**Tracked subsea jet trencher: product brief**

**Who needs it and why**
- We install offshore wind cables and build our own field equipment. Cables laid on the seabed need burying behind the lay ship.
- Our technicians service the machine on deck between dives.

**Volume**
- 2 machines a year.

**Work**
- Land over a cable already laid and leave it again, without cutting or threading the cable.
- Trench 5 m deep in sand and soft clay, and lower the cable into it.
- Cable up to 250 mm in diameter, never bent below 4 m radius, pressed with at most 10 kN.
- Up to 400 m/h trenching in loose sand; 1,300 m/h in transit.
- Climb 10 degree slopes.
- The pilot must locate the cable ahead, see the tool, and hold heading while the machine hangs on its wire.

**Limits**
- Tool stowed: 17 m long, 7.5 m wide, 6 m high.
- 45 t in air; mean ground pressure in air at most 30 kPa.

**Environment**
- Sea water to 500 m, with silt; IP68.
- Full jetting power from 15 m of water down.

**Must mate with**
- One umbilical: 3.3 kV three-phase, 1,200 kW in all, optical fibres, 15 kN of drag.
- The ship's latching lift bullet: a 240 mm hole in 50 mm plate, found without a diver.
- ROV hot stabs to ISO 13628-8 type A. An ROV must be able to raise the tool of a dead machine.

**Maker**
- A heavy fabrication and machining shop that also handles plastics and tube. Outside suppliers offer castings, forgings, mouldings, rubber, coatings, electronics, hydraulics and subsea equipment.

**Design reasoning**

## What the seabed and the cable ask

The cable fixes the layout. It lies on the seabed before the machine arrives, so nothing may close underneath. Four legs carry a deck above an open tunnel, 2.66 m wide between the legs and about 0.99 m high under the lowest brace. A parked pair of spare hoses hangs lower at the bow, to about 0.7 m.

The load cases are:

- 45 t on the tracks, on land.
- Jet reaction: 25 cutting nozzles of 14 mm at 38 m/s push 1025 × 0.00385 × 38² = 5.7 kN a sword. I rate each sword for 15.5 kN, which leaves room for the other jets.
- 10 kN up on the depressor and 15 kN of umbilical drag.
- A lift at twice the machine's estimated weight: 38 t × 9.81 × 2 = 746 kN.

## Choices that set the layout

| Question | Rejected | Chosen |
|---|---|---|
| Track width | 0.9 m shoes: 45 t on 2 × 0.9 × 5.32 m gives 46 kPa | 1.5 m shoes: 28 kPa at 45 t |
| Cutting tool | One sword beside the cable: the trench is offset from it | Two swords astride the cable |
| Tool hinges | One hinge 1.7 m up: a 7.2 m blade at 68°, with 1.8 m idle above the seabed and its angle tied to depth | A carrier lowers the sword heads to the seabed; a second hinge sets the angle |
| Water to the tool | Swivels at both hinges on both sides: four large seals in silt | Two arched hoses, with one ball joint in each riser |

With the carrier 65° down and the swords at 68°, the tips are just over 5.0 m below the track soles. The lowest edges of the sword flanges are then about 0.17 m above the seabed.

## Getting a 250 mm cable through

The blades stand 380 mm apart at their centres. The heads above them leave only 180 mm when closed. Each head therefore slides 115 mm outward on the cross shaft, opening the heads to 410 mm. A 250 mm cable then has 80 mm on each side.

The spacing cylinders give 72 kN. If soil held a blade 2 m below its root plates, that would put 144 kN m on tubes and strips with a section modulus of about 350,000 mm³, or about 410 MPa, well above the yield of 316. An interlock allows spacing only out of the soil.

Behind the swords, a hinged depressor presses the cable down. Its sole has a radius of 4.45 m. At full depth the shoe's underside is 4.73 m down, so a 250 mm cable lies at the trench bottom.

## Water

Two 500 kW pumps deliver 1,100 m³/h each at 12 bar. A non-return valve on each keeps one from blowing back through the other. Each pump has a DN350 strainer below it and a lower DN200 one. The large strainer alone would pass water at 1.4 m/s; both together have 0.385 m² of slots and pass it at 0.8 m/s. Slots of 4 mm stop what would block a 10 mm side jet.

The hoses have a 150 mm bore and run at 17 m/s. That is fast, and I estimate 4 bar lost in pipes and hoses. I accept this for hoses that still bend over the tool's travel.

Seven tubes make each blade. They end in steps, so each of six tubes carries its cutting nozzles on its own uncovered lower end. The seventh feeds a backwash outlet at the tip.

## Force at each axis

| Axis | Need | Available at 210 bar |
|---|---|---|
| Tracks | 165 kN: slope 65, rolling at 15% of weight 56, umbilical 15, jets 29 | 2 × 45 kN m / 0.352 m = 256 kN |
| Carrier lift | 31 kN of jet reaction and 10 kN on the depressor at full depth: about 156 + 84 = 240 kN m, with weight opposing it | 2 × 289 kN × 0.59 m = 341 kN m at full depth; 263 at the shortest lever, 0.456 m, and rated there at 230 |
| Sword pitch | 31 kN × 3.77 m = 117 kN m from the jets and 10 kN × 6.5 m = 65 from the depressor; about 150 with weight opposing them, an estimate | 401 kN × 0.42 m = 168 kN m |
| Depressor | 10 kN × 5.96 m = 60 kN m at full depth | 242 kN × 0.297 m = 72 kN m |
| Detector boom | About 80 kg at 1.1 m, in air: 0.9 kN m, an estimate | 3 kN m from a rotary actuator |

In a shallower trench the depressor lies flatter, and the cable leaves its sole at the lowest point, ahead of the tail. With the tool stowed, the centre of the sole's curve is 6.06 m behind the depressor's hinge and 2.64 m above it, so that point is never more than √(6.06² + 2.64²) = 6.6 m behind the hinge. There 10 kN asks 66 kN m, against 72 at the cylinder's shortest lever. The 0.43 m that the sole must gain adds about 4 kN m to the needs of lift, pitch and depressor at full depth. Pitch then needs about 154 of its 168 kN m, so the tool's weight in water, on which that estimate rests, must be checked. A load pin reads the cylinder's force, so that its valve can limit the pressing force.

The pitch cylinder's pin is 70 mm. Half of 400 kN on an arm of 49 mm bends it to about 296 MPa, against a yield of 650.

## Materials and processes at two a year

Two machines a year favour cut plate over castings. Boxes are made from flat and bent plates or hollow section, and pin holes are bored in line after welding, so weld distortion does not reach the bearings.

| Family | Material | Process and what it asks |
|---|---|---|
| Frames, legs, deck, carrier, cradle, depressor | S355; the latch plate, still S355 in the model, must become S690; the cradle's cable fairing, shaft retainers, shims and earth bosses are 316 | Cut, bent, welded, painted; drains or flooding holes in the large boxes |
| Sword heads | 316 for wetted parts, S355 outside | Welded; the inside cannot be painted |
| Swords, water pipes | 316 | Bent or sawn tube, rolled plate, welded |
| Pins, cross shaft, guide bar | 42CrMo4 | Turned, hard chromed |
| Bushes | Phenolic laminate | Turned and bonded in; water lubricated |
| Track shoes | PA6 | Sawn from extruded profile; ends and bolt holes routed |
| Sprockets | Wear steel, 450 HB | Profile cut |
| Detector frame | Phenolic laminate, acetal gussets; S355 at the root | Sawn and bolted; little metal near the coils |
| Electronics pod | 6061-T6 | Turned, hard anodised |

A nylon shoe weighs about 17 kg. A steel one with 12 mm plate and grouser would weigh about 35 kg, adding some 2.9 t over 162 shoes. Stainless sleeves carry the bolt preload past the plastic.

At 500 m the pod's 20 mm wall at the seal seats sees 34 MPa of hoop stress, before the local effect of the cap screws' threads.

## Bought equipment, lines and a dead machine

Pumps, hydraulic unit, final drives, chains, cylinders, valves, ball joints and sensors are bought. The 200 kW hydraulic unit gives 480 l/min at 210 bar, or 168 kW.

Power cables cross the deck through rubber-lined openings. Tool hoses hang in slack loops at both carrier hinges. Down the stern legs, steel tubes between bulkhead unions replace hose. The bushes insulate the tool's links, so each has its own anodes and a bonding strap.

Without power or signal, valves centre and brakes close. Two hot stabs let an ROV raise the tool.

A funnel with a mouth of 1.54 by 1.06 m leads the lift bullet to its latch plate. The tower below has about 27,200 mm² left at its holes, so 746 kN gives 27 MPa. The latch plate works much harder: taken as a ring on simple supports, it sees about 1.5 × 746,000 / 50² = 450 MPa at the hole, above its yield. The welded walls relieve it by an amount that a proof load must show. Since the whole machine hangs from it, the plate must be S690 instead of S355: 690 / 450 gives a factor of 1.5 at the same 50 mm, at the price of preheated welds. These must stay under 350 HV, or hydrogen from the anodes' protection can crack them. Two thrusters on opposite corners turn the hanging machine.

## Building and servicing it

1. Weld the structures, bore them, paint them and bond in the bushes.
2. Complete the crawlers, bolt on the legs and lower the deck. Weld in the tie bar and portal brace only then.
3. Fit pumps, pipes, electrics and valves.
4. Pin on carrier, cradle and cylinders, then depressor, swords, ball joints and detector boom.
5. Run the lines, fill and test.

On deck, a sword comes off with 16 bolts; the jet hose stays on the head. Its nozzles unscrew for flushing. Each ball joint sits in a flanged spool and comes out without cutting.

## Check against the brief

The model below still lacks three changes asked for in this text: the latch plate's steel, the longer depressor sole and the hydraulic unit's limiter. The first two hold up its release, as does the stress check of the basket's rods; the limiter must be settled before the unit is ordered.

| Target | Verdict |
|---|---|
| Land over and leave a laid cable | Met: open tunnel; swords and depressor enter from above |
| 5 m trench | Reach met, just over 5.0 m; soil behaviour to be tested |
| 250 mm cable | Met with heads open; 150 mm clear under the anchor fairing at its lowest permitted height |
| 4 m bend radius | 4.45 m on the sole; to be tested at the 56 mm heel, where about 5.5° of turn remains, and at the trench mouth. The sole must run on through that turn, 4.45 m × 0.096 = 0.43 m |
| 10 kN on the cable | Force control to be tested |
| 400 m/h trenching | To be tested in soil |
| 1,300 m/h transit | Met: 68°/s at the sprocket gives 1,500 m/h |
| 10° slope | Drive force met; soil grip to be tested |
| Cable location, tool view, heading | Detector, sonars, cameras and thrusters fitted; to be tested at sea |
| 17 × 7.5 × 6 m | Met: about 15.8 × 6.4 × 5.2 m with the longer sole |
| 45 t, 30 kPa | 38 t and 23 kPa estimated; to be weighed |
| 500 m, IP68 | Pod wall stress is low, 34 MPa against a yield of about 240; caps, seals and bought units to be pressure tested, and the bushes tested for wear in silt |
| Full power from 15 m | To be tested with the pumps |
| 3.3 kV, 1,200 kW | Voltage met, and the umbilical's plug has 12 fibres; power missed with all at full rating: the three main motors already make 1,200 kW, before losses and the transformer. While both jet pumps run, a limiter must hold back the hydraulic unit, as the tracks then need only 165 kN × 0.11 m/s = 18 kW; its setting has to be worked out from the losses, and the tool will move more slowly |
| 15 kN umbilical drag | Tight, and not yet shown: the basket's 16 mm rods are estimated to yield from 16 kN, only 7% above the drag. Their stress must be worked out more closely before release, and the rods made thicker if that margin doesn't hold; then to be tested |
| Lift bullet | Hole and plate sizes met; plate strength and balance on the wire to be tested |
| ROV recovery | Receptacles to standard; raising to be tested |

The weak spots are the latch plate, the basket and the pitch cylinder. The fast hoses cost jet pressure.

design.py (build123d, millimetres) builds the pieces and their assembly, and ends with product, the parts list, where each made piece names the folder of its shop programs. Its other words: bodies: what moves as one, the first standing still; joins: how the copies of a body hold; joints: a tree, each at 0 in the pose drawn; loops: pins that close a linkage; couples: gears, screws, belts and cables; rolls: how it runs on the floor; cables: drawn only; order: each copy with the way it comes from, and how far; show: about six seconds of the product at work; along: threaded on before the wire is fixed; digs: goes into the ground; yearly: how many are made in a year; spec: the ratings, loads, sizes and flows of such a product; drives: what moves each axis; tools: tool points with their payload. Part 1 of 6:

FILE: design.py
"""Tracked subsea jet trencher. x to starboard, y forward, z up; the jetting tool is at the stern, stowed."""
from collections import namedtuple
from contextlib import contextmanager
from functools import cache
from math import asin, atan2, cos, degrees, dist, hypot, pi, radians, sin, tan

from build123d import *


# ---------------------------------------------------------------- crawlers (x from the middle of the track)
TRACK_X = 2445
SHOE_W, SHOE_H, SHOE_END_H, SHOE_PLATE, SHOE_STEP, SHOE_NOSE = 1500, 80, 52, 30, 560, 18
SHOE_SECTION = [(-92, 0), (92, 0), (94, 18), (118, 18), (118, SHOE_PLATE), (66, SHOE_PLATE), (48, SHOE_H), (-48, SHOE_H), (-64, SHOE_PLATE), (-66, 13), (-92, 13)]  # its lip laps the next shoe
SHOE_BOLT_X, SHOE_BOLT_Y, SHOE_SEAT, SHOE_HOLE, SHOE_CBORE, SHOE_RIM = 65, 25, 57, 24, 31, 4
SHOE_SLEEVE = SHOE_HOLE + 0.1, 17, SHOE_SEAT, SHOE_CBORE - 1, SHOE_RIM  # outside, bore, length, flange and its thickness
LINK_PITCH, LINKS, GROUND_LINKS, LINK_OUT, LINK_RAIL = 190, 81, 28, 45, 55
PIN_Z, RAMP_Y = SHOE_H + LINK_OUT, 3270
TOP_RUN = [(-2300, 868), (-1900, 856), (-1400, 868), (-560, 925), (100, 955), (700, 1000), (1500, 1028), (2350, 1092), (3100, 1112)]
SPROCKET, TEETH, SPROCKET_T, IDLER_Z = (-2590, 540), 23, 40, 820
FRAME_HALF, FRAME_T, FRAME_Z0, FRAME_Z1, FRAME_Y0, FRAME_Y1, NOSE_Z = 220, 15, 360, 720, -2150, 2850, 970
SIDE_T, BELLY_T, BELLY_Y1, LID_T, RECOIL_Y = 20, 25, 3400, 12, 2985
BULKHEADS = (-2140, -1000, 300, 1450)
ROLLERS, ROLLER_D, ROLLER_BOLT = [-2010 + 308 * i for i in range(18)], 160, 175
TOP_ROLLERS, TOP_ROLLER_D = (-560, 700, 2350), 110
SHIM_T = 3  # a welded fork is this much wider on each side than what it holds; the shims are packed to suit
OIL_POTS = (-165, -760), (-165, 1000)
DRIVE_PCD, HUB_PCD, HUB_D, SPIGOT_D, HOUSING_R, HOUSING_W = 350, 390, 340, 300, 215, 155
DRIVE_BOLTS = 20  # M20 in each circle; on bare faces their friction holds 72 kN m at the case and 80 at the sprocket
MOTOR_PORTS_X = -355
GUARD_PATH, GUARD_H = [(-2850, 0), (-2850, 260), (-1950, 260), (-1950, 0)], 310
STIFFENER_PATH, STIFFENER_W, STIFFENER_YS = [(-105, 380), (-105, 205), (105, 205), (105, 380)], 70, (-2010, 610, 1190, 3230)  # on the chain guards

# ---------------------------------------------------------------- legs and deck
LEG_X, LEG_W, LEG_D, LEG_YS, LEG_Z0, FOOT_Z = 1480, 300, 450, (-995, 2925), 410, 550
WALL, BOX_T, FLANGE_T, PAD_T, FLANGE_L = 10, 15, 25, 30, 620
DECK_Z0, DECK_Z1 = 2075, 2525
DECK_Y0, DECK_Y1 = LEG_YS[0] - FLANGE_L / 2, LEG_YS[1] + FLANGE_L / 2
DECK_IN, DECK_OUT, LEG_Z1 = LEG_X - LEG_W / 2, LEG_X + LEG_W / 2, DECK_Z0 - 2 * PAD_T
BEAM_YS, BEAM_W, BEAM_H = (-300, 930, 2925), 300, 420
BEAM_HOLE, BEAM_HOLE_XS = 135, (-1100, -540, 0, 540, 1100)
DRAIN_D, BEAM_DRAIN_X, GIRDER_DRAIN_Y = 25, DECK_IN - 60, 1000  # flooded boxes run empty when the machine leaves the water
BEAM_Z0, STERN_Y, BOW_Y = DECK_Z1 - BEAM_H, BEAM_YS[0] - BEAM_W / 2, BEAM_YS[2] + BEAM_W / 2
TOWER_Y0, TOWER_Y1, TOWER_Z0, TOWER_Z1, LATCH_T = 90, 590, 2140, 3625, 50
FUNNEL_RIM, FUNNEL_THROAT, FUNNEL_LIP, FUNNEL_Z, BAND_H = [(-590, -530), (590, -530), (770, 0), (590, 530), (-590, 530), (-770, 0)], 0.35, 1.1, 4200, 110
RACK_X, RACK_Z, RACK_Y0, RACK_Y1, RACK_T = 2100, 2288, -1285, 3100, 6
RACK_Y, RACK_WAY_X, RACK_WAY_PITCH = (RACK_Y0 + RACK_Y1) / 2, 1705, 1430
RACK_PATH = [(DECK_OUT, RACK_Z - 3), (RACK_X - 3, RACK_Z - 3), (RACK_X - 3, 2130), (RACK_X - 123, 2010)]
PACK_X, PACK_YS, PACK_W, PACK_L, SHORT_PACK_L, BANK_Y, BANK_Z, BANK_H = 1900, (120, 1870), 170, 900, 420, 150, 240, 105
SHELF_X, SHELF_Z, SHELF_YS = 930, 2700, (-1195, -605)
BOX_X, BOX_L, SHORT_PACK_X, GLAND_XS, GLAND_ZS, SOCKET_L = 1190, 470, 1520, (-110, 0, 110), (200, 330), 20
PEDESTAL_Y, PEDESTAL_W, BASKET_AT, BASKET_TILT = -950, 490, (2365, 3135), 18
PEDESTAL_IN, PEDESTAL_OUT, PEDESTAL_NECK, PEDESTAL_TOP, TAIL_Z = 1945, 2090, 2770, 3020, 2850
PEDESTAL_YS = [PEDESTAL_Y + e * (PEDESTAL_W + WALL) / 2 for e in (-1, 1)]
ROD, RIBS, BASKET_R, RIB_FOOT, RIB_R, RIB_ANGLE, RIB_END = 16, 12, 150, 200, 420, 100, 70
HOOPS = (-1, 0, 18, 38, 60, 82, 101)  # angle round the rib's bend; outside 0 to 100, on its straights
THRUSTERS, THRUSTER_Z, THRUSTER_FOOT, THRUSTER_YAW = ((1440, 2610), (-1480, -1253)), 3480, 310, 60
AIM, WEDGE_L = 50, 60  # cameras and lamps lean this far from their walls, on wedges this long
BRACKET_RIB_ZS, SPLICE_ROWS, SPLICE_HALF = (2200, 2540), (2180, 2225), 75
BRACE_Y, TIE_AT = 2760, (3050, 1090)
ON_DECK, OVER_DECK, TIER, POWER_LANES, HOSE_LANES = DECK_Z1 + 35, DECK_Z1 + 95, 40, (-200, -255), (-320, -400)  # ways of cables and hoses across the stern beam
LOOP_XS, LOOP_Z, SLACK = (510, 590), 45, 510  # and up the carrier's sides
LINER, RACK_WAY_D, POWER_SLOT, GATE_WINDOW, BRACKET_SLOT, GUIDE_SLOT = 5, 100, (111, 56), (180, 90, 17), (235, 56), (180, 40)  # ways through plates, lined with rubber
POWER_WAY, GATE_WAY, BRACKET_WAY, GUIDE_WAY = (sum(POWER_LANES) / 2, ON_DECK), (sum(HOSE_LANES) / 2, OVER_DECK + TIER / 2), (1095, 2612), (sum(LOOP_XS) / 2, LOOP_Z)
GATE_X, EARTH_AT = 680, (965, -700)
GATE_Y1 = STERN_Y + BEAM_W - 10
HOSE_X, HOSE_PITCH, HOSE_OUT, HOSE_PLATES = 1525, 50, 45, ((DECK_Y0 - WALL, 2160), (LEG_YS[0] - LEG_D / 2, 760))
LEG_TUBES, TUBE_XS = (25, 12, 12, 25), [HOSE_PITCH * (i - 1.5) for i in range(4)]  # the mains lie outside, where a spanner reaches them; case drain and brake between
UNIONS, UNION_L, UNION_NUT_H = {25: (36, 2, 46), 12: (20, 1.5, 27)}, 45, 9  # ISO 8434-1 heavy series: thread, pitch, across flats

# ---------------------------------------------------------------- water
PIPE_AT, PIPE_D, PIPE_L, PIPE_T, REDUCER_L = (500, 1440), 355.6, 2260, 6, 200
RISER_X, RISER_D, RISER_LEAN, RISER_TOP, BRANCH_IN = 420, 194, 25, 1960, 132
RISER_JOINT, RISER_STAY, BALL_AT, BALL_END, BALL_R = 620, 1150, 1450, 160, 123  # along the riser
STAY_HALF, STAY_BOLT, STAY_PLAY = 160, (40, 135), 4
BALL_SWING, BALL_YAW, TRUNNION_D, TRUNNION_X = 45, 10, 40, 105  # the riser's top swings aft, and outboard past the lift cylinder
WEEP_D, WEEP_ANGLE = 8, 10  # on deck, cross pipe and risers run empty through a hole beside the pipe's seam and one in each cap
CHECK_L = 127  # face to face, API 594
PUMP_X, PUMP_Z, PUMP_PORT_Z, SUCTION_Y, TERMINALS = 980, 2870, 2060, 1350, (2400, 3185)
RESERVOIR_YS = 1150, 1900
INTAKE_AT, STRAINER_Z, SUCTION_Z, NECK_L = (LEG_X, 2480), 650, 1790, 385
SCREEN_SLOT, SCREEN_PITCH = 4, 7  # under half the smallest jet
STRAPS, STRAP_D, STRAP_LEG = (130, 550, 705), 16, 225
DN150, DN200, DN350_FLANGE, DN175_FLANGE = 168, 219, 505, 315
BEND150, BEND200 = 229, 203  # ASME B16.9 long and short radius elbows
GASKET_T, GASKET, TAIL_L, HOSE_D = 3, 2.4, 260, 205  # gaskets are squeezed a fifth
CHECK_Z = PUMP_PORT_Z - GASKET - CHECK_L

# ---------------------------------------------------------------- carrier (y along it from the pivot, z out of its aft face)
PIVOT, CARRIER_L, CARRIER_ANGLE, LIFT_RANGE = (-950, 1700), 1980, 133.5, (0, 78)
CARRIER_HALF, CARRIER_T, CHEEK_T = 95, 15, 20
YOKE_T, CARRIER_WALL, CORNER_R = 25, 20, 150  # the fork's necks carry the pitch cylinder's whole force
CARRIER_FRONT, YOKE_FRONT, CARRIER_SEAM = -CARRIER_HALF - CARRIER_T, -CARRIER_HALF - YOKE_T, 1210
PRONG_IN, PRONG_OUT, CROTCH, WAIST, YOKE, FORK_FLOOR, FORK_STEP, FORK_IN, FORK_OUT = 185, 430, 527, 290, 1410, 1480, 1675, 700, 860
WALL_INSET = CARRIER_WALL / 2 + 1  # from the skins' edge to the middle of a wall
CARRIER_SIDE = [(PRONG_OUT - 16, CROTCH + 4.5), (WAIST - WALL_INSET, 686), (WAIST - WALL_INSET, 1174), (476, YOKE + CARRIER_WALL / 2), (FORK_OUT, YOKE + CARRIER_WALL / 2)]
CARRIER_THROAT = [(s * x, y) for s in (-1, 1) for x, y in ((340, FORK_FLOOR - WALL_INSET), (544, FORK_STEP - WALL_INSET), (FORK_IN, FORK_STEP - WALL_INSET))[::s]]
BOSS_D, SHAFT_D, SHAFT_BORE, SEAT_D, SLEEVE_D, RING_PCD, RING_BORE = 380, 200, 120, 230, 280, 305, 150
THRUST_T, END_PLAY = 6, 1  # a hinge's bushes have thrust flanges, which are skimmed to suit the gap between its welded lugs
PIVOT_X, PIVOT_L = (PRONG_IN + PRONG_OUT) / 2, PRONG_OUT - PRONG_IN + 8
BRACKET_IN, BRACKET_OUT = (PIVOT_X + e * (PIVOT_L / 2 + THRUST_T + END_PLAY) for e in (-1, 1))
PIVOT_PIN, PIN, SMALL_PIN, PIN_PLAY, PIN_HEAD, PIN_RIM, PIN_STEP, PIN_NECK = 100, 70, 40, 0.5, 12, 35, 8, 18
CLEVIS, LUG_T, SMALL_CLEVIS, SMALL_LUG_T = 130, 20, 60, 15
LUG_X = (CLEVIS + LUG_T) / 2
EYE_PLAY = 2.5  # on each side of a cylinder's eye, for the scatter of its welded clevis
PITCH_LUG_T = 30  # 260 MPa at most under the cylinder's 400 kN
LIFT_X, LIFT_BASE, LIFT_EYE, PITCH_BASE = 205, (-20, 3170), (1050, -260), (400, -430)
TOWER_HALF = LIFT_X + CLEVIS / 2

# ---------------------------------------------------------------- cradle, heads, swords (from the shaft, sword flange level)
TOOL_ANGLE, PITCH_RANGE, SPREAD = -33, (-45, 38), 115
PITCH_EYE, GUIDE, GUIDE_D, GUIDE_L = (100, 560), (-365, -15), 130, 1120
HEAD_IN, HEAD_OUT, HUB_OUT, HEAD_T, HEAD_R, HEAD_Z, FLOOR_T = 90, 445, 580, 20, 190, -565, 40
HEAD_BOSS, HEAD_NOSE, OUTRIGGER_Y, INLET, INLET_LEAN, STUB_OUT, SPOOL_L = (-1050, -220), -20, -280, (-580, -425), 10, 500, 100
HEAD_AFT, HEAD_SLOPE = HEAD_BOSS[0] - HEAD_R, degrees(atan2(-HEAD_BOSS[1], -HEAD_BOSS[0]))
CROSS_S, CROSS_N, CROSS_W, CROSS_L, SPREAD_N, SPREAD_XS = -130, 440, 160, 2000, 275, (300, 940)  # along and above the head's top
SWORD_X, SWORD_RAKE, TUBE_D, TUBE_WALL, TUBE_BEND, TUBE_ROOT, TUBE_Y = 190, 55, 101.6, 5, 205, 230, -1100
TUBE_GAP, STRIP_W, STRIP_T, WELD_GAP = 25, 75, 3, 0.15
TUBE_PITCH = TUBE_D + TUBE_GAP + 2 * WELD_GAP
PORT_PITCH, SWORD_Z = TUBE_PITCH / sin(radians(SWORD_RAKE)), HEAD_Z - FLOOR_T - GASKET
TUBE_LENGTHS, TIP_L = (5370, 5420, 4600, 3730, 2860, 1990, 1120), 190  # from the corner of the root bend
NOZZLE_PITCH, NOZZLE_END, NOZZLE_SEAT, JET_D = 240, 40, 30, 14
SIDE_JETS, SIDE_JET_PITCH, SIDE_JET_D = 8, 105, 10  # drilled in the inner face of each tube with nozzles; they wash away the soil between the swords
JET_THREAD, JET_THREAD_PITCH, JET_THREAD_L = 24, 1.5, 24

# ---------------------------------------------------------------- depressor
DEPRESSOR_PIVOT, DEPRESSOR_RANGE = (-450, 456), (-60, 0)
DEPRESSOR_BASE, DEPRESSOR_EYE, ANCHOR_R = (-365, -465), (-360, -170), 90  # the anchor lies up between the heads, clear of the cable
ROOT_ANGLE, ROOT_L, ROOT_TUBE, ROOT_HALF, ROOT_NECK, ROOT_T, ROOT_DROP = -16, 1050, 140, 382, 150, 8, 125
ROOT_LUG_X = ROOT_HALF + THRUST_T + END_PLAY
ARM_ANGLE, ARM_L, ARM_W, ARM_Z0, ARM_Z1, ARM_T, SPLICE_T = 21.5, 4510, 150, -145, 80, 6, 20
RIDGE_PATH = [(-72, ARM_Z1 + 2.2), (0, ARM_Z1 + 74.2), (72, ARM_Z1 + 2.2)]
ARC_CENTRE, ARC_TOP, ARC_HOLES, ARC_SOLE, ARC_TAIL, ARC_NECK, ARC_NOSE = (-8505, 6400), 4215, 4305, 4444, -33, 2, 11
TAIL_SLANT, HEEL_R, SKIRT_ARC = 1.7, 50, (-32.8, 9)
CHEEK_X, SOLE_HALF, SKIRT_W, SKIRT_FLARE, EYE_D = 80, 108, 140, 35, 114.3
EYE_ANGLES, SLOT_ANGLES, SOLE_SLOT = [-27.8 + 5.37 * i for i in range(8)], [-32.65 + 2.56 * i for i in range(17)], (185, 36)

# ---------------------------------------------------------------- detector boom (z along it from the hinge) and pod
ACTUATOR_H = 155
BOOM_AT, BOOM_LEAN, BOOM_RANGE = (BOW_Y + PAD_T + ACTUATOR_H, DECK_Z1 - BEAM_H / 2), -18.5, (-120, 0)  # lowered, it holds the coils 0.75 m over the seabed
BAR, BOOM_HALF, BOOM_ROOT, BOOM_MID, BOOM_TOP, ACTUATOR_L, COIL_L = 76, 1105, 200, 1675, 2025, 400, 420
BAR_WALL, POST_X, SPACER_D, KNEE_T = 6, BOOM_HALF - BAR / 2, 16, 5
TOP_BOLTS, MID_BOLTS = [POST_X - 92 * i for i in range(7)], [POST_X - 92 * i for i in range(1, 6)]
COIL_X, COIL_BOLTS = TOP_BOLTS[3], TOP_BOLTS[1:6]  # the coils lie behind the gussets and share their bolts
POST_BOLTS, POST_FOOT_BOLTS, ROOT_BAR_BOLTS = [BOOM_TOP - z for z in (100, 200, 300, 710)], [280, 330, 380, 430], [POST_X, POST_X - 190]
POD_AT, POD_D, POD_BORE, POD_SEAT, POD_L, CAP_T, CAP_SPIGOT, POD_PCD, CAP_SCREWS = (1790, -380, 1850), 250, 206, 210, 760, 35, 28, 230, 4
SADDLE_YS, SADDLE_D, SADDLE_GAP, SADDLE_EAR, SADDLE_BOLT = (-240, 240), POD_D + 1.7 * LINER, 4, 20, 165  # the saddles squeeze their liners by 15%
BOARD_L, BOARD_W, BOARD_YS, CONTROLLER_Y, TRAY_W = 170, 100, (130, 320), 530, 150  # inside of the pod
FUSE_Y, FUSE_PITCH = 18, 22.5
SUPPLY_PLUG, BUS_PLUG, COIL_PLUGS = (-74, 32), (63, 32), ((-62, -35), (16, -35))
TRAY_Y, TRAY_LIP, TRAY_L, TRAY_END_T, RUNNER_T = -31.5, -62, 645, 5, 15
TRAY_PATH = [(s * (TRAY_W - 3) / 2, y) for s in (-1, 1) for y in (TRAY_Y, TRAY_LIP)[::s]]


def turned(p, angle, origin=(0, 0)):
    c, s = cos(radians(angle)), sin(radians(angle))
    return origin[0] + p[0] * c - p[1] * s, origin[1] + p[0] * s + p[1] * c


def ring(pcd, count):
    return [turned((pcd / 2, 0), 360 * (i + 0.5) / count) for i in range(count)]


def grid(xs, ys):
    return [(x, y) for x in xs for y in ys]


def corners(x, y):
    return grid((-x, x), (-y, y))


def both_sides(xs):
    return [s * x for s in (-1, 1) for x in xs]


def on_arc(radius, angle):
    """A point of the depressor shoe, from its centre of curvature; angles run forward from straight down."""
    return turned((0, -radius), angle)


SHAFT = turned((CARRIER_L, 0), CARRIER_ANGLE, PIVOT)
ROOT_AT = turned(DEPRESSOR_PIVOT, TOOL_ANGLE, SHAFT)
ARM_AT = turned((-FLANGE_T, -ROOT_DROP), ARM_ANGLE, turned((-ROOT_L, 0), ROOT_ANGLE, ROOT_AT))
SPLICE_Y = -FLANGE_T - ARM_L - SPLICE_T
WHEEL_R = LINK_PITCH / 2 / sin(radians(360 / TEETH))  # a pin lies in every second gap
TOWER_Y = (TOWER_Y0 + TOWER_Y1) / 2
SHELF_Y = sum(SHELF_YS) / 2
LEG_BOLTS = grid(range(-112, 113, 56), (-268, 268))
RECOIL_BOLTS = corners(110, 110)
PAD_BOLTS, SENSOR_BOLTS, THRUSTER_BOLTS, ACTUATOR_BOLTS = grid((-200, 200), (0,)), grid((-70, 70), (0,)), corners(65, 65), corners(130, 100)
BOX_BOLTS = corners(150, 260)
RACK_BOLTS, PEDESTAL_BOLTS = grid((1745, 1810), (2090, 2205)), grid((2140,), (2820, 2865, 2910)) + [(2185, 2845)]
UMBILICAL_BOLTS, UMBILICAL_L = ring(330, 4), 130
BOLTS150, BOLTS200 = ring(240, 8), ring(295, 12)  # EN 1092-1 PN16 flanges, DN150 and DN200
BOLTS175, BOLTS350 = ring(270, 8), ring(460, 16)  # DIN 2633 PN16 DN175, EN 1092-1 PN10 DN350
PORTS = [(SWORD_X, TUBE_Y + PORT_PITCH * i) for i in range(7)]
SWORD_BOLTS = grid((SWORD_X - 74, SWORD_X + 74), [TUBE_Y + PORT_PITCH * (i - 0.5) for i in range(8)])
ARM_BOLTS = grid((-150, 150), (-190, -85, 15, 105, 190)) + grid((-75, 0, 75), (190,)) + [(0, -190)]
SPLICE_BOLTS = grid((-107, 107), [-135 + 54 * i for i in range(6)])
POD_VENTS, TRAY_BOLTS = grid((-40, 40), (30,)), grid((-45, 45), (-50,)) + [(0, -80)]
CONNECTORS = {"coil": (20, 34), "sensor": (16, 28), "fibre": (20, 30), "bus": (12, 22), "power": (24, 40)}  # thread, locking sleeve; only coil and fibre share a thread
PENETRATORS = [("coil", (-54, 61)), ("coil", (54, 61)), ("sensor", (84, 10)), ("fibre", (0, 33)), ("bus", (-21, -17)), ("bus", (0, 88)), ("sensor", (33, -14)), ("power", (-78, 0))]  # 28 between sleeves
BOARD_HOLES, CONTROLLER_HOLES = grid((-BOARD_L / 2 + 5, 0, BOARD_L / 2 - 5), (-BOARD_W / 2 + 5, BOARD_W / 2 - 5)), corners(85, 50)


def pack_bolts(length):
    return corners(70, length / 2 + 25)


def pin_bolts(d, at=(0, 0)):
    return [(at[0] + s * (d / 2 + 20), at[1]) for s in (-1, 1)]


def nozzle_places(k):
    """Along sword tube k, on the length that the tube below leaves bare."""
    return [TUBE_LENGTHS[k] - NOZZLE_END - NOZZLE_PITCH * i for i in range(0 if k == 0 else 5 if k == 6 else 4)]


def side_jet_places(k):
    return [TUBE_LENGTHS[k] - SIDE_JET_PITCH * (i + 1) for i in range(SIDE_JETS)]


def chain_walk(idler_y):
    """The chain's pins, from the foot of the ramp aft along the ground, over the sprocket and round the idler."""
    path = [(RAMP_Y, PIN_Z), (RAMP_Y - GROUND_LINKS * LINK_PITCH, PIN_Z), *(turned((WHEEL_R, 0), a, SPROCKET) for a in range(263, 84, -1)), *TOP_RUN,
            *(turned((WHEEL_R, 0), a, (idler_y, IDLER_Z)) for a in range(94, -66, -1)), (RAMP_Y, PIN_Z), (0, PIN_Z)]
    pins, k, a = [path[0]], 1, path[0]
    for _ in range(LINKS):
        while dist(path[k], pins[-1]) < LINK_PITCH:
            a, k = path[k], k + 1
        b = path[k]
        for _ in range(36):
            m = ((a[0] + b[0]) / 2, (a[1] + b[1]) / 2)
            a, b = (m, b) if dist(m, pins[-1]) < LINK_PITCH else (a, m)
        pins.append(a)
    return pins


def idler_place(near=3700, far=4300):
    """The recoil unit pushes the idler out until the chain closes."""
    for _ in range(26):
        y = (near + far) / 2
        near, far = (near, y) if chain_walk(y)[-1][0] > RAMP_Y else (y, far)
    return y


IDLER_Y = idler_place()
CHAIN = chain_walk(IDLER_Y)
CHAIN_LINKS = [(((a[0] + b[0]) / 2, (a[1] + b[1]) / 2), degrees(atan2(b[1] - a[1], b[0] - a[0]))) for a, b in zip(CHAIN, CHAIN[1:])]
SHOE_PLACES = [Pos(0, *mid) * Rot(angle, 0, 0) * Pos(0, 0, LINK_OUT) for mid, angle in CHAIN_LINKS]


def ram(bore, outer, rod, pin, clevis, lengths, neck=None):
    """A cylinder's sizes; lengths: between its pins, at the two ends of the travel; neck: from a pin to the barrel."""
    return dict(bore=bore, outer=outer, rod=rod, pin=pin, width=clevis - 2 * EYE_PLAY, neck=neck or pin + 50, closed=min(lengths), stroke=max(lengths) - min(lengths))


def reach(base, eye, pivot, angles):
    short, long = sorted(dist(base, turned(eye, a, pivot)) for a in angles)
    return round(short) - 3, round(long) + 3


LIFT_RAM = ram(160, 190, 90, PIN, CLEVIS, reach(LIFT_BASE, LIFT_EYE, PIVOT, [CARRIER_ANGLE + a for a in LIFT_RANGE]))
PITCH_RAM = ram(180, 210, 90, PIN, CLEVIS, reach(PITCH_BASE, PITCH_EYE, (CARRIER_L, 0), [TOOL_ANGLE - CARRIER_ANGLE + a for a in PITCH_RANGE]))
DEPRESSOR_RAM = ram(140, 165, 70, PIN, CLEVIS, reach(DEPRESSOR_BASE, DEPRESSOR_EYE, DEPRESSOR_PIVOT, [ROOT_ANGLE - TOOL_ANGLE + a for a in DEPRESSOR_RANGE]), 100)
SPREAD_RAM = ram(80, 104, 45, SMALL_PIN, SMALL_CLEVIS, [SPREAD_XS[1] - SPREAD_XS[0] - s for s in (0, SPREAD)])

# ================================================================ sketch tools
UP = (Align.CENTER, Align.CENTER, Align.MIN)
X, Y, Z = Vector(1, 0, 0), Vector(0, 1, 0), Vector(0, 0, 1)
LEAD_IN, EDGE_BREAK = 1, 0.5


def tangents(nodes):
    """The straights between nodes: corners (x, y) or circles (x, y, r), passed turning left if r is positive."""
    runs = []
    for a, b in zip(nodes, nodes[1:]):
        (ax, ay, ar), (bx, by, br) = (*a, 0)[:3], (*b, 0)[:3]
        heading = degrees(atan2(by - ay, bx - ax) + asin((ar - br) / hypot(bx - ax, by - ay)))
        runs.append((turned((0, -ar), heading, a), turned((0, -br), heading, b), heading))
    return runs


def outline(*nodes, mode=Mode.ADD):
    """A face bounded by corners and circles, counter-clockwise."""
    runs, edges = tangents([*nodes, nodes[0]]), []
    for (a, b, heading), (c, _, _) in zip(runs, runs[1:] + runs[:1]):
        edges.append(Edge.make_line(a, b))
        if dist(b, c) > 1e-6:
            edges.append(Edge.make_tangent_arc(b, turned((1, 0), heading), c))
    add(Face(Wire(edges)), mode=mode)


def bends(path, t):
    """The middle line of a brake-bent sheet, with a bend in each corner of path, 2.5 thicknesses in radius inside."""
    nodes, runs = [path[0]], tangents(path)
    for corner, (_, _, before), (_, _, after) in zip(path[1:], runs, runs[1:]):
        angle = (after - before + 180) % 360 - 180
        r = 3 * t * (1 if angle > 0 else -1)
        nodes.append((*turned((-r * tan(radians(angle / 2)), r), before, corner), r))
    return [*nodes, path[-1]]


def folded(nodes, t):
    """The section of a sheet t thick about its middle line."""
    runs = tangents(nodes)
    right, left = ([turned((0, -s * t / 2), runs[0][2], nodes[0]), *((x, y, s * r + t / 2) for x, y, r in nodes[1:-1]),
                    turned((0, -s * t / 2), runs[-1][2], nodes[-1])] for s in (1, -1))
    outline(*right, *left[::-1])


def holes(d, points):
    with Locations(*points):
        Circle(d / 2, mode=Mode.SUBTRACT)


def slots(length, width, points, rotation=0):
    with Locations(*points):
        SlotOverall(length, width, rotation, mode=Mode.SUBTRACT)


def pin_seat(d, at=(0, 0)):
    """A pin's hole, bored in line after welding, and two M12 threads for its flange."""
    holes(d, [at])
    holes(12, pin_bolts(d, at))


def annulus(outer, inner):
    Circle(outer / 2)
    Circle(inner / 2, mode=Mode.SUBTRACT)


def hollow_section(w, h, wall):
    RectangleRounded(w, h, 2 * wall)
    RectangleRounded(w - 2 * wall, h - 2 * wall, wall, mode=Mode.SUBTRACT)


def slot_liner(length, width):
    SlotOverall(length - 0.2, width - 0.2)
    slots(length - 2 * LINER, width - 2 * LINER, [(0, 0)])


def span(x0, x1, y0, y1):
    outline((x0, y0), (x1, y0), (x1, y1), (x0, y1))


def arc_band(radius, t, start, end):
    inner, outer = ([on_arc(r, a) for a in (start, (start + end) / 2, end)] for r in (radius, radius + t))
    add(Face(Wire([Edge.make_three_point_arc(*outer), Edge.make_line(outer[2], inner[2]), Edge.make_three_point_arc(*inner[::-1]), Edge.make_line(inner[0], outer[0])])))


def along(origin, z, x=None):
    return Location(Plane(origin, x_dir=x, z_dir=z))


def yz(x, y=0, z=0):
    return along((x, y, z), X, Y)


def xz(y, x=0, z=0):
    return along((x, y, z), -Y, X)


def rods(d, length, places, mode=Mode.ADD):
    with Locations(*places):
        Cylinder(d / 2, length, align=UP, mode=mode)


def bores(d, length, places):
    rods(d, length, places, Mode.SUBTRACT)


def blind_threads(d, depth, places):
    """Tapped depth deep; the tap drill goes three pitches further."""
    bores(d, depth, places)
    bores(TAP_DRILL[d], depth + 3 * COARSE[d], places)


def lead_ins(p, d, ends=(1,)):
    """Chamfers the bores of diameter d at the part's top (1) or bottom (-1)."""
    mouths = p.edges().filter_by(GeomType.CIRCLE).filter_by(lambda edge: abs(2 * edge.radius - d) < 0.01 and edge.is_closed).group_by(Axis.Z)
    chamfer([edge for end in ends for edge in mouths[-1 if end > 0 else 0]], LEAD_IN)


def block(x0, x1, y0, y1, z0, z1):
    with Locations((x0, y0, z0)):
        Box(x1 - x0, y1 - y0, z1 - z0, align=Align.MIN)


def sleeve(outer, bore, length):
    with BuildPart() as p:
        with BuildSketch():
            annulus(outer, bore)
        extrude(amount=length / 2, both=True)
        chamfer(p.edges().filter_by(GeomType.CIRCLE), 1)
    return p.part


def flanged_sleeve(outer, bore, length, rim, thick):
    """The flange stands on z = 0."""
    with BuildPart() as p:
        Cylinder(rim / 2, thick, align=UP)
        rods(outer, length, [(0, 0, -length)])
        bores(bore, length + thick, [(0, 0, -length)])
        ends = p.edges().filter_by(GeomType.CIRCLE).group_by(Axis.Z)
        chamfer(ends[0] + ends[-1], EDGE_BREAK)
    return p.part


def housing(outer, bore, length, seat, depth, ends):
    """Heavy tube with a seat in each of these ends; they are bored in line after welding."""
    with BuildPart() as p:
        with BuildSketch():
            annulus(outer, bore)
        extrude(amount=length / 2, both=True)
        bores(seat, depth, [along((0, 0, end * length / 2), Z * -end) for end in ends])
        lead_ins(p, seat, ends)
    return p.part


# middle line and thickness of each bent or rolled sheet
GUARD_FOLD = bends(GUARD_PATH, 5), 5
STIFFENER_FOLD = bends(STIFFENER_PATH, 8), 8
COVER_SCREWS = corners(85, 130)
HOUSING_FOLD = [(FRAME_Y0 - 1.2, FRAME_Z1 - SIDE_T / 2), (*SPROCKET, HOUSING_R), (FRAME_Y0 - 1.2, FRAME_Z0 + SIDE_T / 2)], SIDE_T
RACK_FOLD = bends(RACK_PATH, RACK_T), RACK_T
BAND_FOLD = bends([((FUNNEL_LIP - 0.01) * x, (FUNNEL_LIP - 0.01) * y) for x, y in [(0, FUNNEL_RIM[1][1]), *FUNNEL_RIM[1:4], (0, FUNNEL_RIM[3][1])]], 6), 6
SIDE_FOLD = bends(CARRIER_SIDE, CARRIER_WALL), CARRIER_WALL
THROAT_FOLD = bends(CARRIER_THROAT, CARRIER_WALL), CARRIER_WALL
WRAP_FOLD = [(HEAD_NOSE - HEAD_T / 2, HEAD_Z + 3.8), (0, 0, HEAD_R - HEAD_T / 2), (*HEAD_BOSS, HEAD_R - HEAD_T / 2), (HEAD_AFT + HEAD_T / 2, HEAD_Z)], HEAD_T
HOOD_FOLD = [(HEAD_NOSE - 5, HEAD_Z + 1.9), (0, 0, HEAD_R - 5), (OUTRIGGER_Y + 5, HEAD_Z + 0.8)], WALL
FAIRING_R, FAIRING_RISE = ANCHOR_R + WELD_GAP + ROOT_T / 2, tangents([(*DEPRESSOR_BASE, ANCHOR_R), (0, 0, HEAD_R - 5)])[0][2]
FAIRING_FOLD = [turned((-20, -FAIRING_R), -70, DEPRESSOR_BASE), (*DEPRESSOR_BASE, FAIRING_R), turned((250, -FAIRING_R), FAIRING_RISE, DEPRESSOR_BASE)], ROOT_T
HEEL, TAIL_TOP = turned((-3, HEEL_R - ARC_SOLE), ARC_TAIL), on_arc(ARC_TOP, ARC_TAIL + TAIL_SLANT)
TAIL_EDGE = tangents([TAIL_TOP, (*HEEL, HEEL_R - WELD_GAP), on_arc(ARC_SOLE - WELD_GAP, ARC_TAIL)])
TAIL_FOLD = [turned((-90, -HEEL_R - ARM_T / 2), TAIL_EDGE[0][2], HEEL), (*HEEL, HEEL_R + ARM_T / 2), on_arc(ARC_SOLE + ARM_T / 2, ARC_TAIL)], ARM_T
RIDGE_FOLD = bends(RIDGE_PATH, ARM_T), ARM_T
TRAY_FOLD = bends(TRAY_PATH, 3), 3

# ================================================================ the list of pieces
S355, SS316, ALU, LAMINATE = "structural steel S355", "stainless steel 316", "aluminium 6061-T6", "phenolic laminate"
PIN_STEEL = "alloy steel 42CrMo4"  # as sold, quenched and tempered to 30 HRC, yield 650 MPa; hard chrome over nickel, like the cylinders' rods
WHITE, BLACK, PURPLE, BLUE, PICKLED, DULL = "#f1efe9 paint", "#17191c paint", "#5d4480 paint", "#3a56a0 paint", "#e2dbd2 stainless steel", "#8a837a stainless steel"
COARSE = {3: 0.5, 8: 1.25, 10: 1.5, 12: 1.75, 16: 2, 20: 2.5, 24: 3}
TAP_DRILL = {8: 6.8, 10: 8.5, 12: 10.2, 16: 14, 20: 17.5, 24: 21}
PIECES = {}


def listed(function, flip, entry):
    """flip: the piece's own axis across which it is symmetric, so that one piece serves port and starboard."""
    function = cache(function)
    function.flip, function.title = flip, function.__name__[5:].replace("_", " ").capitalize()
    PIECES[function.title] = entry
    return function


def made(material=S355, finish=WHITE, flip="z", **more):
    return lambda f: listed(f, flip, {"folder": f.__name__[5:], "material": material, "finish": finish, **more})


def bought(name, kg=None, finish="stainless steel", material="steel", flip="x", **more):
    return lambda f: listed(f, flip, {"bought": name, "finish": finish, **({"grams": round(kg * 1000), "material": material} if kg else {}), **more})


def tapped(d, depth, places, male=False, pitch=None):
    return [{"male": male, "d": d, "pitch": pitch or COARSE[d], "from": list(at.position), "to": list((at * Pos(0, 0, depth)).position)} for at in places]


# ================================================================ crawlers
@made("PA6", "#15171a plastic", "x")
def make_track_shoe():  # black nylon; on land the crown carries 16 MPa between the bolts, 8 elsewhere
    with BuildPart() as p:
        with BuildSketch(Plane.YZ):
            outline(*SHOE_SECTION)
        extrude(amount=SHOE_W / 2, both=True)
        with BuildSketch(Plane.XZ):  # the grouser steps down toward both ends
            end, drop, nose = SHOE_W / 2, SHOE_H - SHOE_END_H, SHOE_NOSE
            outline((SHOE_STEP - drop, SHOE_H), (SHOE_STEP, SHOE_END_H), (end - nose, SHOE_END_H), (end, SHOE_END_H - nose), (end, SHOE_H))
            mirror(about=Plane.YZ)
        extrude(amount=LINK_PITCH / 2, both=True, mode=Mode.SUBTRACT)
        with Locations(*[(x, y, SHOE_H) for x, y in corners(SHOE_BOLT_X, SHOE_BOLT_Y)]):
            CounterBoreHole(SHOE_HOLE / 2, SHOE_CBORE / 2, SHOE_H - SHOE_SEAT)
    return p.part


@made(SS316, "stainless steel", "x")
def make_shoe_sleeve():  # pressed in; takes the bolt's preload down to the chain link, past the plastic
    return flanged_sleeve(*SHOE_SLEEVE)


CHAIN_TAPS = [at * along((x, y, 0), -Z) for at in SHOE_PLACES for x, y in corners(SHOE_BOLT_X, SHOE_BOLT_Y)]


@bought("sealed excavator track chain, 190 pitch, 81 links", 900, "#b9b2a0 paint", threads=tapped(16, 28, CHAIN_TAPS))
def make_track_chain():
    end = LINK_PITCH / 2
    with BuildPart() as link:
        with BuildSketch(Plane.YZ.offset(SHOE_BOLT_X), Plane.YZ.offset(-SHOE_BOLT_X)):
            half = [(end - 17, -LINK_RAIL), (end - 4, 0), (end - 14, LINK_OUT)]
            outline(*half, *[(-y, z) for y, z in half[::-1]])
            Rectangle(96, 34, mode=Mode.SUBTRACT)
        extrude(amount=20, both=True)
        rods(58, 184, [yz(-92, -end)])
        bores(16, 30, [(*q, LINK_OUT - 30) for q in corners(SHOE_BOLT_X, SHOE_BOLT_Y)])
    with BuildPart() as p:
        with Locations(*[at * Pos(0, 0, -LINK_OUT) for at in SHOE_PLACES]):
            add(link.part)
    return p.part


@made("wear steel 450 HB", "dark grey paint")
def make_sprocket():
    with BuildPart() as p:
        with BuildSketch():
            gap = [(WHEEL_R + 20, -42, 0), (WHEEL_R + 0.9, 0, -30), (WHEEL_R + 20, 42, 0)]
            outline(*[(*turned(node, 360 * i / TEETH), node[2]) for i in range(TEETH) for node in gap])
            holes(HUB_D + 1, [(0, 0)])
            holes(22, ring(HUB_PCD, DRIVE_BOLTS))
        extrude(amount=SPROCKET_T / 2, both=True)
    return p.part


FINAL_DRIVE = "hydraulic travel motor with planetary gearbox 120:1, 45 kN m, spring brake, speed sensor and face seal"
CASE_TAPS = [yz(-FRAME_HALF, *q) for q in ring(DRIVE_PCD, DRIVE_BOLTS)]
HUB_TAPS = [along((-SPROCKET_T / 2, *q), -X) for q in ring(HUB_PCD, DRIVE_BOLTS)]


@bought(FINAL_DRIVE, 190, "dark grey paint", flip="z", threads=tapped(20, 35, CASE_TAPS))
def make_travel_motor():
    with BuildPart() as p:
        for d, x0, x1 in ((240, -430, -240), (SPIGOT_D - 0.3, -240, -FRAME_HALF), (400, -FRAME_HALF, -185), (199.9, -185, 150)):
            rods(d, x1 - x0, [yz(x0)])
        block(MOTOR_PORTS_X - 98, MOTOR_PORTS_X + 98, 0, 128, -70, 70)
        bores(20, 35, CASE_TAPS)
    return p.part


@bought(FINAL_DRIVE, 210, "dark grey paint", flip="z", threads=tapped(20, 35, HUB_TAPS))
def make_travel_hub():
    with BuildPart() as p:
        rods(HUB_D, 384.5, [yz(-184.5)])
        chamfer(p.edges().sort_by(Axis.X)[-1], 15)
        rods(440, 35, [yz(-SPROCKET_T / 2 - 35)])
        bores(200, 335, [yz(-184.5)])
        bores(20, 35, HUB_TAPS)
    return p.part


IDLER_GROUP = "track idler group with yoke and recoil cylinder, 190 pitch"


@bought(IDLER_GROUP, 150, WHITE)
def make_idler():
    tread = WHEEL_R * cos(radians(360 / TEETH)) - LINK_RAIL - 0.05
    with BuildPart() as p:
        rods(2 * tread, 180, [yz(-90)])
        rods(2 * tread + 44, 80, [yz(-40)])
        bores(2 * tread - 70, 50, [yz(-90), yz(40)])
        rods(160, 209, [yz(-104.5)])
        bores(80, 209, [yz(-104.5)])
    return p.part


@bought(IDLER_GROUP, 190, WHITE)
def make_recoil_yoke():
    back = RECOIL_Y - IDLER_Y
    with BuildPart() as p:
        with BuildSketch():
            outline((-215, -430), (215, -430), (215, 70), (105, 70), (105, -340), (-105, -340), (-105, 70), (-215, 70))
        extrude(amount=60, both=True)
        rods(79.9, 210, [yz(-105)])
        rods(200, -back - 430, [xz(-430)])
        block(-140, 140, back, back + 25, -140, 140)
        bores(22, 25, [xz(back + 25, *q) for q in RECOIL_BOLTS])
    return p.part


@bought("sealed track roller 160 with end brackets", 32, WHITE)
def make_track_roller():
    top = FRAME_Z0 - PIN_Z - LINK_RAIL - ROLLER_D / 2
    with BuildPart() as p:
        rods(ROLLER_D - 0.2, 240, [yz(-120, 0, -top)])
        rods(190, 20, [yz(-115, 0, -top), yz(95, 0, -top)])
        rods(90, 300, [yz(-150, 0, -top)])
        for s in (-1, 1):
            block(*sorted((s * 124, s * 150)), -40, 40, -top, 0)
            block(*sorted((s * 124, s * 215)), -60, 60, -30, 0)
        bores(17.5, 30, [(s * ROLLER_BOLT, 0, -30) for s in (-1, 1)])
    return p.part


AXLE_HALF = FRAME_HALF + SIDE_T - SHIM_T
AXLE_TAPS = [along((s * AXLE_HALF, 0, 0), X * -s) for s in (-1, 1)]


@bought("sealed carrier roller 110 on its axle", 18, WHITE, threads=tapped(20, 45, AXLE_TAPS))
def make_top_roller():
    with BuildPart() as p:
        rods(50, 2 * AXLE_HALF, AXLE_TAPS[:1])
        rods(TOP_ROLLER_D - 0.2, 230, [yz(-115)])
        rods(140, 18, [yz(-115), yz(97)])
        bores(20, 45, AXLE_TAPS)
    return p.part


@made(SS316, "stainless steel")
def make_axle_shim():
    with BuildPart() as p:
        with BuildSketch():
            annulus(50, 21)
        extrude(amount=SHIM_T / 2, both=True)
    return p.part


# chain guards hang from the lower edge at both ends and in the middle; the nose rises round the idler
FRAME_EDGE = [(FRAME_Y0, 190), (-1900, 190), (-1820, FRAME_Z0), (400, FRAME_Z0), (480, 170), (1320, 170), (1400, FRAME_Z0), (2760, FRAME_Z0), (FRAME_Y1, 170),
              (FRAME_Y1, FRAME_Z1), (FRAME_Y0, FRAME_Z1)]


@made()
def make_frame_inner_side():
    with BuildPart() as p:
        with BuildSketch():
            y, z = SPROCKET
            outline(*FRAME_EDGE, (y + 120, z + 230), (y - 150, z + 230), (y - 275, z + 160), (y - 275, z - 160), (y - 150, z - 230), (y + 300, z - 230))
            holes(SPIGOT_D + 0.3, [SPROCKET])
            holes(22, [turned(q, 0, SPROCKET) for q in ring(DRIVE_PCD, DRIVE_BOLTS)])
            holes(210, grid((60, 1170, 1700, 2150), (530,)))
        extrude(amount=SIDE_T / 2, both=True)
    return p.part


@made()
def make_frame_outer_side():
    with BuildPart() as p:
        with BuildSketch():
            outline(*FRAME_EDGE)
            holes(210, grid((60, 510), (530,)))
            holes(90, [(-2010, 275)])
        extrude(amount=SIDE_T / 2, both=True)
    return p.part


@made()
def make_frame_nose():
    with BuildPart() as p:
        with BuildSketch():
            outline((FRAME_Y1, 170), (3350, 170), (3650, FRAME_Z0), (4090, FRAME_Z1), (4090, NOSE_Z), (FRAME_Y1 + 100, NOSE_Z), (FRAME_Y1, FRAME_Z1))
            holes(90, [(3230, 265)])
            slots(300, 50, [(3400, 900)])
        extrude(amount=SIDE_T / 2, both=True)
    return p.part


@made()
def make_frame_belly():
    with BuildPart() as p:
        with BuildSketch():
            span(-FRAME_HALF, FRAME_HALF, FRAME_Y0, BELLY_Y1)
            holes(16, grid((-ROLLER_BOLT, ROLLER_BOLT), ROLLERS))
            holes(120, grid((0,), ROLLERS[1::3]))
        extrude(amount=BELLY_T / 2, both=True)
    return p.part


@made()
def make_frame_lid():
    with BuildPart() as p:
        with BuildSketch():
            span(-FRAME_HALF, FRAME_HALF, FRAME_Y0, FRAME_Y1)
            holes(60, grid((0,), ROLLERS[1:-2:3]))
        extrude(amount=SIDE_T / 2, both=True)
    return p.part


@made()
def make_frame_bulkhead():
    with BuildPart() as p:
        with BuildSketch():
            span(-FRAME_HALF, FRAME_HALF, FRAME_Z0 + BELLY_T, FRAME_Z1 - SIDE_T)
            holes(160, [(0, FOOT_Z)])
        extrude(amount=LID_T / 2, both=True)
    return p.part


@made()
def make_drive_housing():  # leads the chain's pull from the final drive into lid and belly
    with BuildPart() as p:
        with BuildSketch():
            folded(*HOUSING_FOLD)
        extrude(amount=HOUSING_W / 2, both=True)
    return p.part


@made()
def make_recoil_bulkhead():
    with BuildPart() as p:
        with BuildSketch():
            span(-FRAME_HALF, FRAME_HALF, FRAME_Z0 + BELLY_T - IDLER_Z, NOSE_Z - IDLER_Z)
            holes(20, RECOIL_BOLTS)
            holes(60, [(0, 0)])
        extrude(amount=PAD_T / 2, both=True)
    return p.part


@made()
def make_yoke_guide():
    with BuildPart() as p:
        with BuildSketch():
            span(FRAME_HALF - 50, FRAME_HALF, 3640, 4080)
        extrude(amount=LUG_T / 2, both=True)
    return p.part


@made()
def make_roller_post():
    with BuildPart() as p:
        with BuildSketch():
            outline((-65, -420), (65, -420), (0, 0, 45))
            holes(22, grid((0,), range(-350, 1, 50)))
        extrude(amount=FRAME_T / 2, both=True)
    return p.part


@made()
def make_frame_doubler():
    with BuildPart() as p:
        with BuildSketch():
            outline((-335, 0, 15), (0, 0, 155), (335, 0, 15), (0, 0, 155))
            holes(90, [(0, 0)])
            holes(25, ring(220, 8))
        extrude(amount=LUG_T / 2, both=True)
    return p.part


@made()
def make_guard_stiffener():
    with BuildPart() as p:
        with BuildSketch():
            folded(*STIFFENER_FOLD)
        extrude(amount=STIFFENER_W / 2, both=True)
    return p.part


@made()
def make_guard_cover():
    with BuildPart() as p:
        with BuildSketch():
            RectangleRounded(210, GUARD_H - 10, 10)
            holes(9, COVER_SCREWS)
        extrude(amount=3 / 2, both=True)
    return p.part


@made()
def make_motor_guard():
    (aft, _), (_, depth), (fore, _) = GUARD_PATH[:3]
    with BuildPart() as p:
        with BuildSketch():
            folded(*GUARD_FOLD)
        extrude(amount=GUARD_H / 2, both=True)
        with BuildSketch(Plane.XZ.offset(-depth)):  # louvres
            with Locations(*grid((fore - 420, fore - 170), range(-120, 121, 30))):
                SlotOverall(230, 14)
        with BuildSketch(Plane.YZ.offset(fore)):  # way for the hoses
            with Locations((-MOTOR_PORTS_X - FRAME_HALF - SIDE_T, 0)):
                RectangleRounded(200, 200, 30)
        with BuildSketch(Plane.YZ.offset(aft)):  # hand hole, and holes for its cover's screws
            with Locations((depth / 2, 0)):
                RectangleRounded(140, 200, 30)
                with Locations(*COVER_SCREWS):
                    Circle(9 / 2)
        extrude(amount=10, both=True, mode=Mode.SUBTRACT)
    return p.part


# ================================================================ legs and deck
@made()
def make_leg_face():
    with BuildPart() as p:
        with BuildSketch():
            span(-LEG_W / 2, LEG_W / 2, LEG_Z0, LEG_Z1)
            holes(125, [(0, 1375)])
            holes(90, [(0, 1810)])
            holes(25, [(-100, 1270)])
        extrude(amount=BOX_T / 2, both=True)
    return p.part


@made()
def make_leg_side():
    with BuildPart() as p:
        with BuildSketch():
            span(BOX_T - LEG_D / 2, LEG_D / 2 - BOX_T, LEG_Z0, LEG_Z1)
            holes(25, [(0, FOOT_Z - 90)])  # floods and drains the foot
        extrude(amount=BOX_T / 2, both=True)
    return p.part

@made()
def make_leg_diaphragm():  # carries the foot's top or bottom wall on across the leg, into its faces: 140 MPa at the foot's welds at 1 g
    with BuildPart() as p:
        with BuildSketch() as plate:
            Rectangle(LEG_W - 2 * (BOX_T + WELD_GAP), LEG_D - 2 * (BOX_T + WELD_GAP))
            chamfer(plate.vertices(), 10)
            holes(80, [(0, 0)])
        extrude(amount=SIDE_T / 2, both=True)
    return p.part


@made()
def make_leg_flange():  # flanges and pads are faced and drilled on the finished leg, crawler frame and deck
    with BuildPart() as p:
        with BuildSketch():
            RectangleRounded(LEG_W, FLANGE_L, 20)
            holes(26, LEG_BOLTS)
            holes(160, [(0, 0)])
        extrude(amount=PAD_T / 2, both=True)
    return p.part


@made()
def make_leg_pad():
    with BuildPart() as p:
        with BuildSketch():
            RectangleRounded(LEG_W, FLANGE_L, 20)
            holes(24, LEG_BOLTS)
        extrude(amount=PAD_T / 2, both=True)
    return p.part


@made()
def make_box_cap():
    with BuildPart() as p:
        with BuildSketch():
            RectangleRounded(LEG_W, LEG_D, 35)
            holes(110, [(0, -110)])
        extrude(amount=WALL / 2, both=True)
    return p.part


@made()
def make_lashing_lug():
    with BuildPart() as p:
        with BuildSketch():
            outline((0, 70), (-50, 0, 45), (0, -70))
            holes(40, [(-50, 0)])
        extrude(amount=FRAME_T / 2, both=True)
    return p.part


@made()
def make_cap_rib():
    with BuildPart() as p:
        with BuildSketch():
            outline((0, 0), (0, -20), (25, -50), (85, -50), (85, 0))
        extrude(amount=WALL / 2, both=True)
    return p.part


@made()
def make_beam_ring():
    with BuildPart() as p:
        with BuildSketch():
            annulus(240, BEAM_HOLE)
            with Locations((BRACKET_OUT + FLANGE_T + WELD_GAP - BEAM_HOLE_XS[3] - 50, 0)):  # stops at the outer bracket
                Rectangle(100, 240, mode=Mode.SUBTRACT)
        extrude(amount=6 / 2, both=True)
    return p.part


@made()
def make_hose_plate():
    with BuildPart() as p:
        with BuildSketch():
            span(TUBE_XS[0] - 30, TUBE_XS[-1] + 30, -HOSE_OUT - 35, 0)
            for tube, x in zip(LEG_TUBES, TUBE_XS):
                holes(UNIONS[tube][0] + 1, [(x, -HOSE_OUT)])
        extrude(amount=WALL / 2, both=True)
    return p.part


def hexagon(flats, z0, z1):
    with BuildSketch(Plane.XY.offset(z0)) as section:
        RegularPolygon(flats / 2, 6, major_radius=False, rotation=30)
    extrude(section.sketch, amount=z1 - z0)


def union(tube):
    thread, _, flats = UNIONS[tube]
    with BuildPart() as p:
        Cylinder(thread / 2, 2 * UNION_L)
        hexagon(flats, 0, 12)
        hexagon(flats, 21, UNION_L)
        Cylinder(tube / 2 - 2.5, 2 * UNION_L, mode=Mode.SUBTRACT)
    return p.part


def union_nut(tube):
    thread, _, flats = UNIONS[tube]
    with BuildPart() as p:
        hexagon(flats, 0, UNION_NUT_H)
        bores(thread, UNION_NUT_H, [(0, 0, 0)])
    return p.part


def union_thread(tube, male):
    thread, pitch, _ = UNIONS[tube]
    return tapped(thread, UNION_L if male else UNION_NUT_H, [Pos(0, 0, -UNION_L if male else 0)], male, pitch)


@bought("bulkhead union ISO 8434-1 25S, 316", 0.7, material=SS316, threads=union_thread(25, True))
def make_main_union():
    return union(25)


@bought("bulkhead lock nut ISO 8434-1 25S, 316", 0.06, material=SS316, threads=union_thread(25, False))
def make_main_union_nut():
    return union_nut(25)


@bought("bulkhead union ISO 8434-1 12S, 316", 0.25, material=SS316, threads=union_thread(12, True))
def make_drain_union():
    return union(12)


@bought("bulkhead lock nut ISO 8434-1 12S, 316", 0.02, material=SS316, threads=union_thread(12, False))
def make_drain_union_nut():
    return union_nut(12)


def power_way(inset, mode=Mode.ADD):
    """Open to the gate's forward edge, so that cables with moulded plugs are laid in from the side."""
    (y, z), (length, width) = POWER_WAY, POWER_SLOT
    outline((y - (length - width) / 2, z, width / 2 - inset), (GATE_Y1, z - width / 2 + inset), (GATE_Y1, z + width / 2 - inset), mode=mode)


@made()
def make_hose_gate():
    with BuildPart() as p:
        with BuildSketch():
            span(STERN_Y - 15, GATE_Y1, DECK_Z1, OVER_DECK + TIER + 50)
            power_way(0, Mode.SUBTRACT)
            with Locations(GATE_WAY):
                RectangleRounded(*GATE_WINDOW, mode=Mode.SUBTRACT)
        extrude(amount=WALL / 2, both=True)
    return p.part


@made("rubber NBR", "black rubber")
def make_gate_grommet():
    with BuildPart() as p:
        with BuildSketch():
            w, h, r = GATE_WINDOW
            RectangleRounded(w - 0.2, h - 0.2, r)
            RectangleRounded(w - 2 * LINER, h - 2 * LINER, r - LINER, mode=Mode.SUBTRACT)
        extrude(amount=WALL / 2, both=True)
    return p.part


@made("rubber NBR", "black rubber")
def make_power_grommet():
    with BuildPart() as p:
        with BuildSketch():
            power_way(0.1)
            power_way(LINER, Mode.SUBTRACT)
        extrude(amount=WALL / 2, both=True)
    return p.part


@made("rubber NBR", "black rubber")
def make_bracket_grommet():
    with BuildPart() as p:
        with BuildSketch():
            slot_liner(*BRACKET_SLOT)
        extrude(amount=WALL / 2, both=True)
    return p.part


@made("rubber NBR", "black rubber")
def make_guide_grommet():
    with BuildPart() as p:
        with BuildSketch():
            slot_liner(*GUIDE_SLOT)
        extrude(amount=WALL / 2, both=True)
    return p.part


@made("rubber NBR", "black rubber")
def make_rack_grommet():
    with BuildPart() as p:
        with BuildSketch():
            annulus(RACK_WAY_D - 0.2, RACK_WAY_D - 2 * LINER)
        extrude(amount=WALL / 2, both=True)
    return p.part


FOOT = 350, 250, 16, TRACK_X - FRAME_HALF - SIDE_T - 2 * PAD_T - DECK_OUT  # width, height, wall, length


@made()
def make_leg_foot():
    w, h, wall, length = FOOT
    with BuildPart() as p:
        with BuildSketch():
            hollow_section(w, h, wall)
        extrude(amount=length / 2, both=True)
    return p.part


GIRDER = LEG_W, DECK_Z1 - DECK_Z0, 20, DECK_Y1 - DECK_Y0  # width, height, wall, length
GIRDER_DRAINS = [along((0, -GIRDER[1] / 2, z), Y) for z in both_sides([GIRDER_DRAIN_Y])]


@made()
def make_girder():
    w, h, wall, length = GIRDER
    with BuildPart() as p:
        with BuildSketch():
            hollow_section(w, h, wall)
        extrude(amount=length / 2, both=True)
        bores(DRAIN_D, wall, GIRDER_DRAINS)
    return p.part


@made()
def make_beam_web():
    with BuildPart() as p:
        with BuildSketch():
            Rectangle(2 * DECK_IN, BEAM_H)
            holes(BEAM_HOLE, grid(BEAM_HOLE_XS, (0,)))
        extrude(amount=BOX_T / 2, both=True)
    return p.part


@made()
def make_beam_flange():
    with BuildPart() as p:
        with BuildSketch():
            Rectangle(2 * DECK_IN, BEAM_W - 2 * BOX_T)
            holes(DRAIN_D, grid(both_sides([BEAM_DRAIN_X]), (0,)))  # drains in the bottom flange, vents in the top one
        extrude(amount=SIDE_T / 2, both=True)
    return p.part


@made()
def make_portal_brace():
    with BuildPart() as p:
        with BuildSketch():
            half = [(850, 1580), (1100, 1180), (DECK_IN, 1180), (DECK_IN, 1880)]
            outline(*half, *[(-x, z) for x, z in half[::-1]], (-260, 1580), (-200, 1000), (200, 1000), (260, 1580))
            holes(90, grid((-1056, -700, -350, 0, 350, 700, 1056), (1725,)))
            holes(130, [(-1190, 1370), (1190, 1370), (0, 1220)])
        extrude(amount=LUG_T / 2, both=True)
    return p.part


TIE_BAR = 88.9, 8, 2 * DECK_IN  # diameter, wall, length


@made()
def make_tie_bar():
    d, wall, length = TIE_BAR
    with BuildPart() as p:
        with BuildSketch():
            annulus(d, d - 2 * wall)
        extrude(amount=length / 2, both=True)
    return p.part


@made()
def make_tie_disc():
    with BuildPart() as p:
        with BuildSketch():
            Circle(100)
        extrude(amount=LID_T / 2, both=True)
    return p.part


@made()
def make_tower_side():
    with BuildPart() as p:
        with BuildSketch():
            aft, fore = BEAM_YS[0] + BEAM_W / 2, BEAM_YS[1] - BEAM_W / 2
            outline((aft, TOWER_Z0), (fore, TOWER_Z0), (fore, DECK_Z1 - 35), (TOWER_Y1, 2750), (TOWER_Y1, TOWER_Z1), (TOWER_Y0, TOWER_Z1), (TOWER_Y0, LIFT_BASE[1] + 170),
                    (*LIFT_BASE, 90), (TOWER_Y0, LIFT_BASE[1] - 150), (TOWER_Y0, 2750), (aft, DECK_Z1 - 35))
            pin_seat(PIN, LIFT_BASE)
            holes(200, grid((TOWER_Y,), (2400, 2850, 3350)))
        extrude(amount=LUG_T / 2, both=True)
        lead_ins(p, PIN)
    return p.part


@made()
def make_tower_face():
    with BuildPart() as p:
        with BuildSketch():
            span(-TOWER_HALF, TOWER_HALF, TOWER_Z0, TOWER_Z1)
            holes(160, grid((0,), (2400, 2800, 3480)))
        extrude(amount=LUG_T / 2, both=True)
    return p.part


@made()
def make_tower_lug():
    with BuildPart() as p:
        with BuildSketch():
            outline((TOWER_Y0, LIFT_BASE[1] + 170), (*LIFT_BASE, 90), (TOWER_Y0, LIFT_BASE[1] - 150))
            holes(PIN, [LIFT_BASE])
        extrude(amount=LUG_T / 2, both=True)
        lead_ins(p, PIN)
    return p.part


@made()
def make_tower_diaphragm():  # backs the lugs
    with BuildPart() as p:
        with BuildSketch():
            Rectangle(2 * TOWER_HALF, TOWER_Y1 - TOWER_Y0 - 2 * LUG_T)
            holes(200, [(0, 0)])
        extrude(amount=LUG_T / 2, both=True)
    return p.part
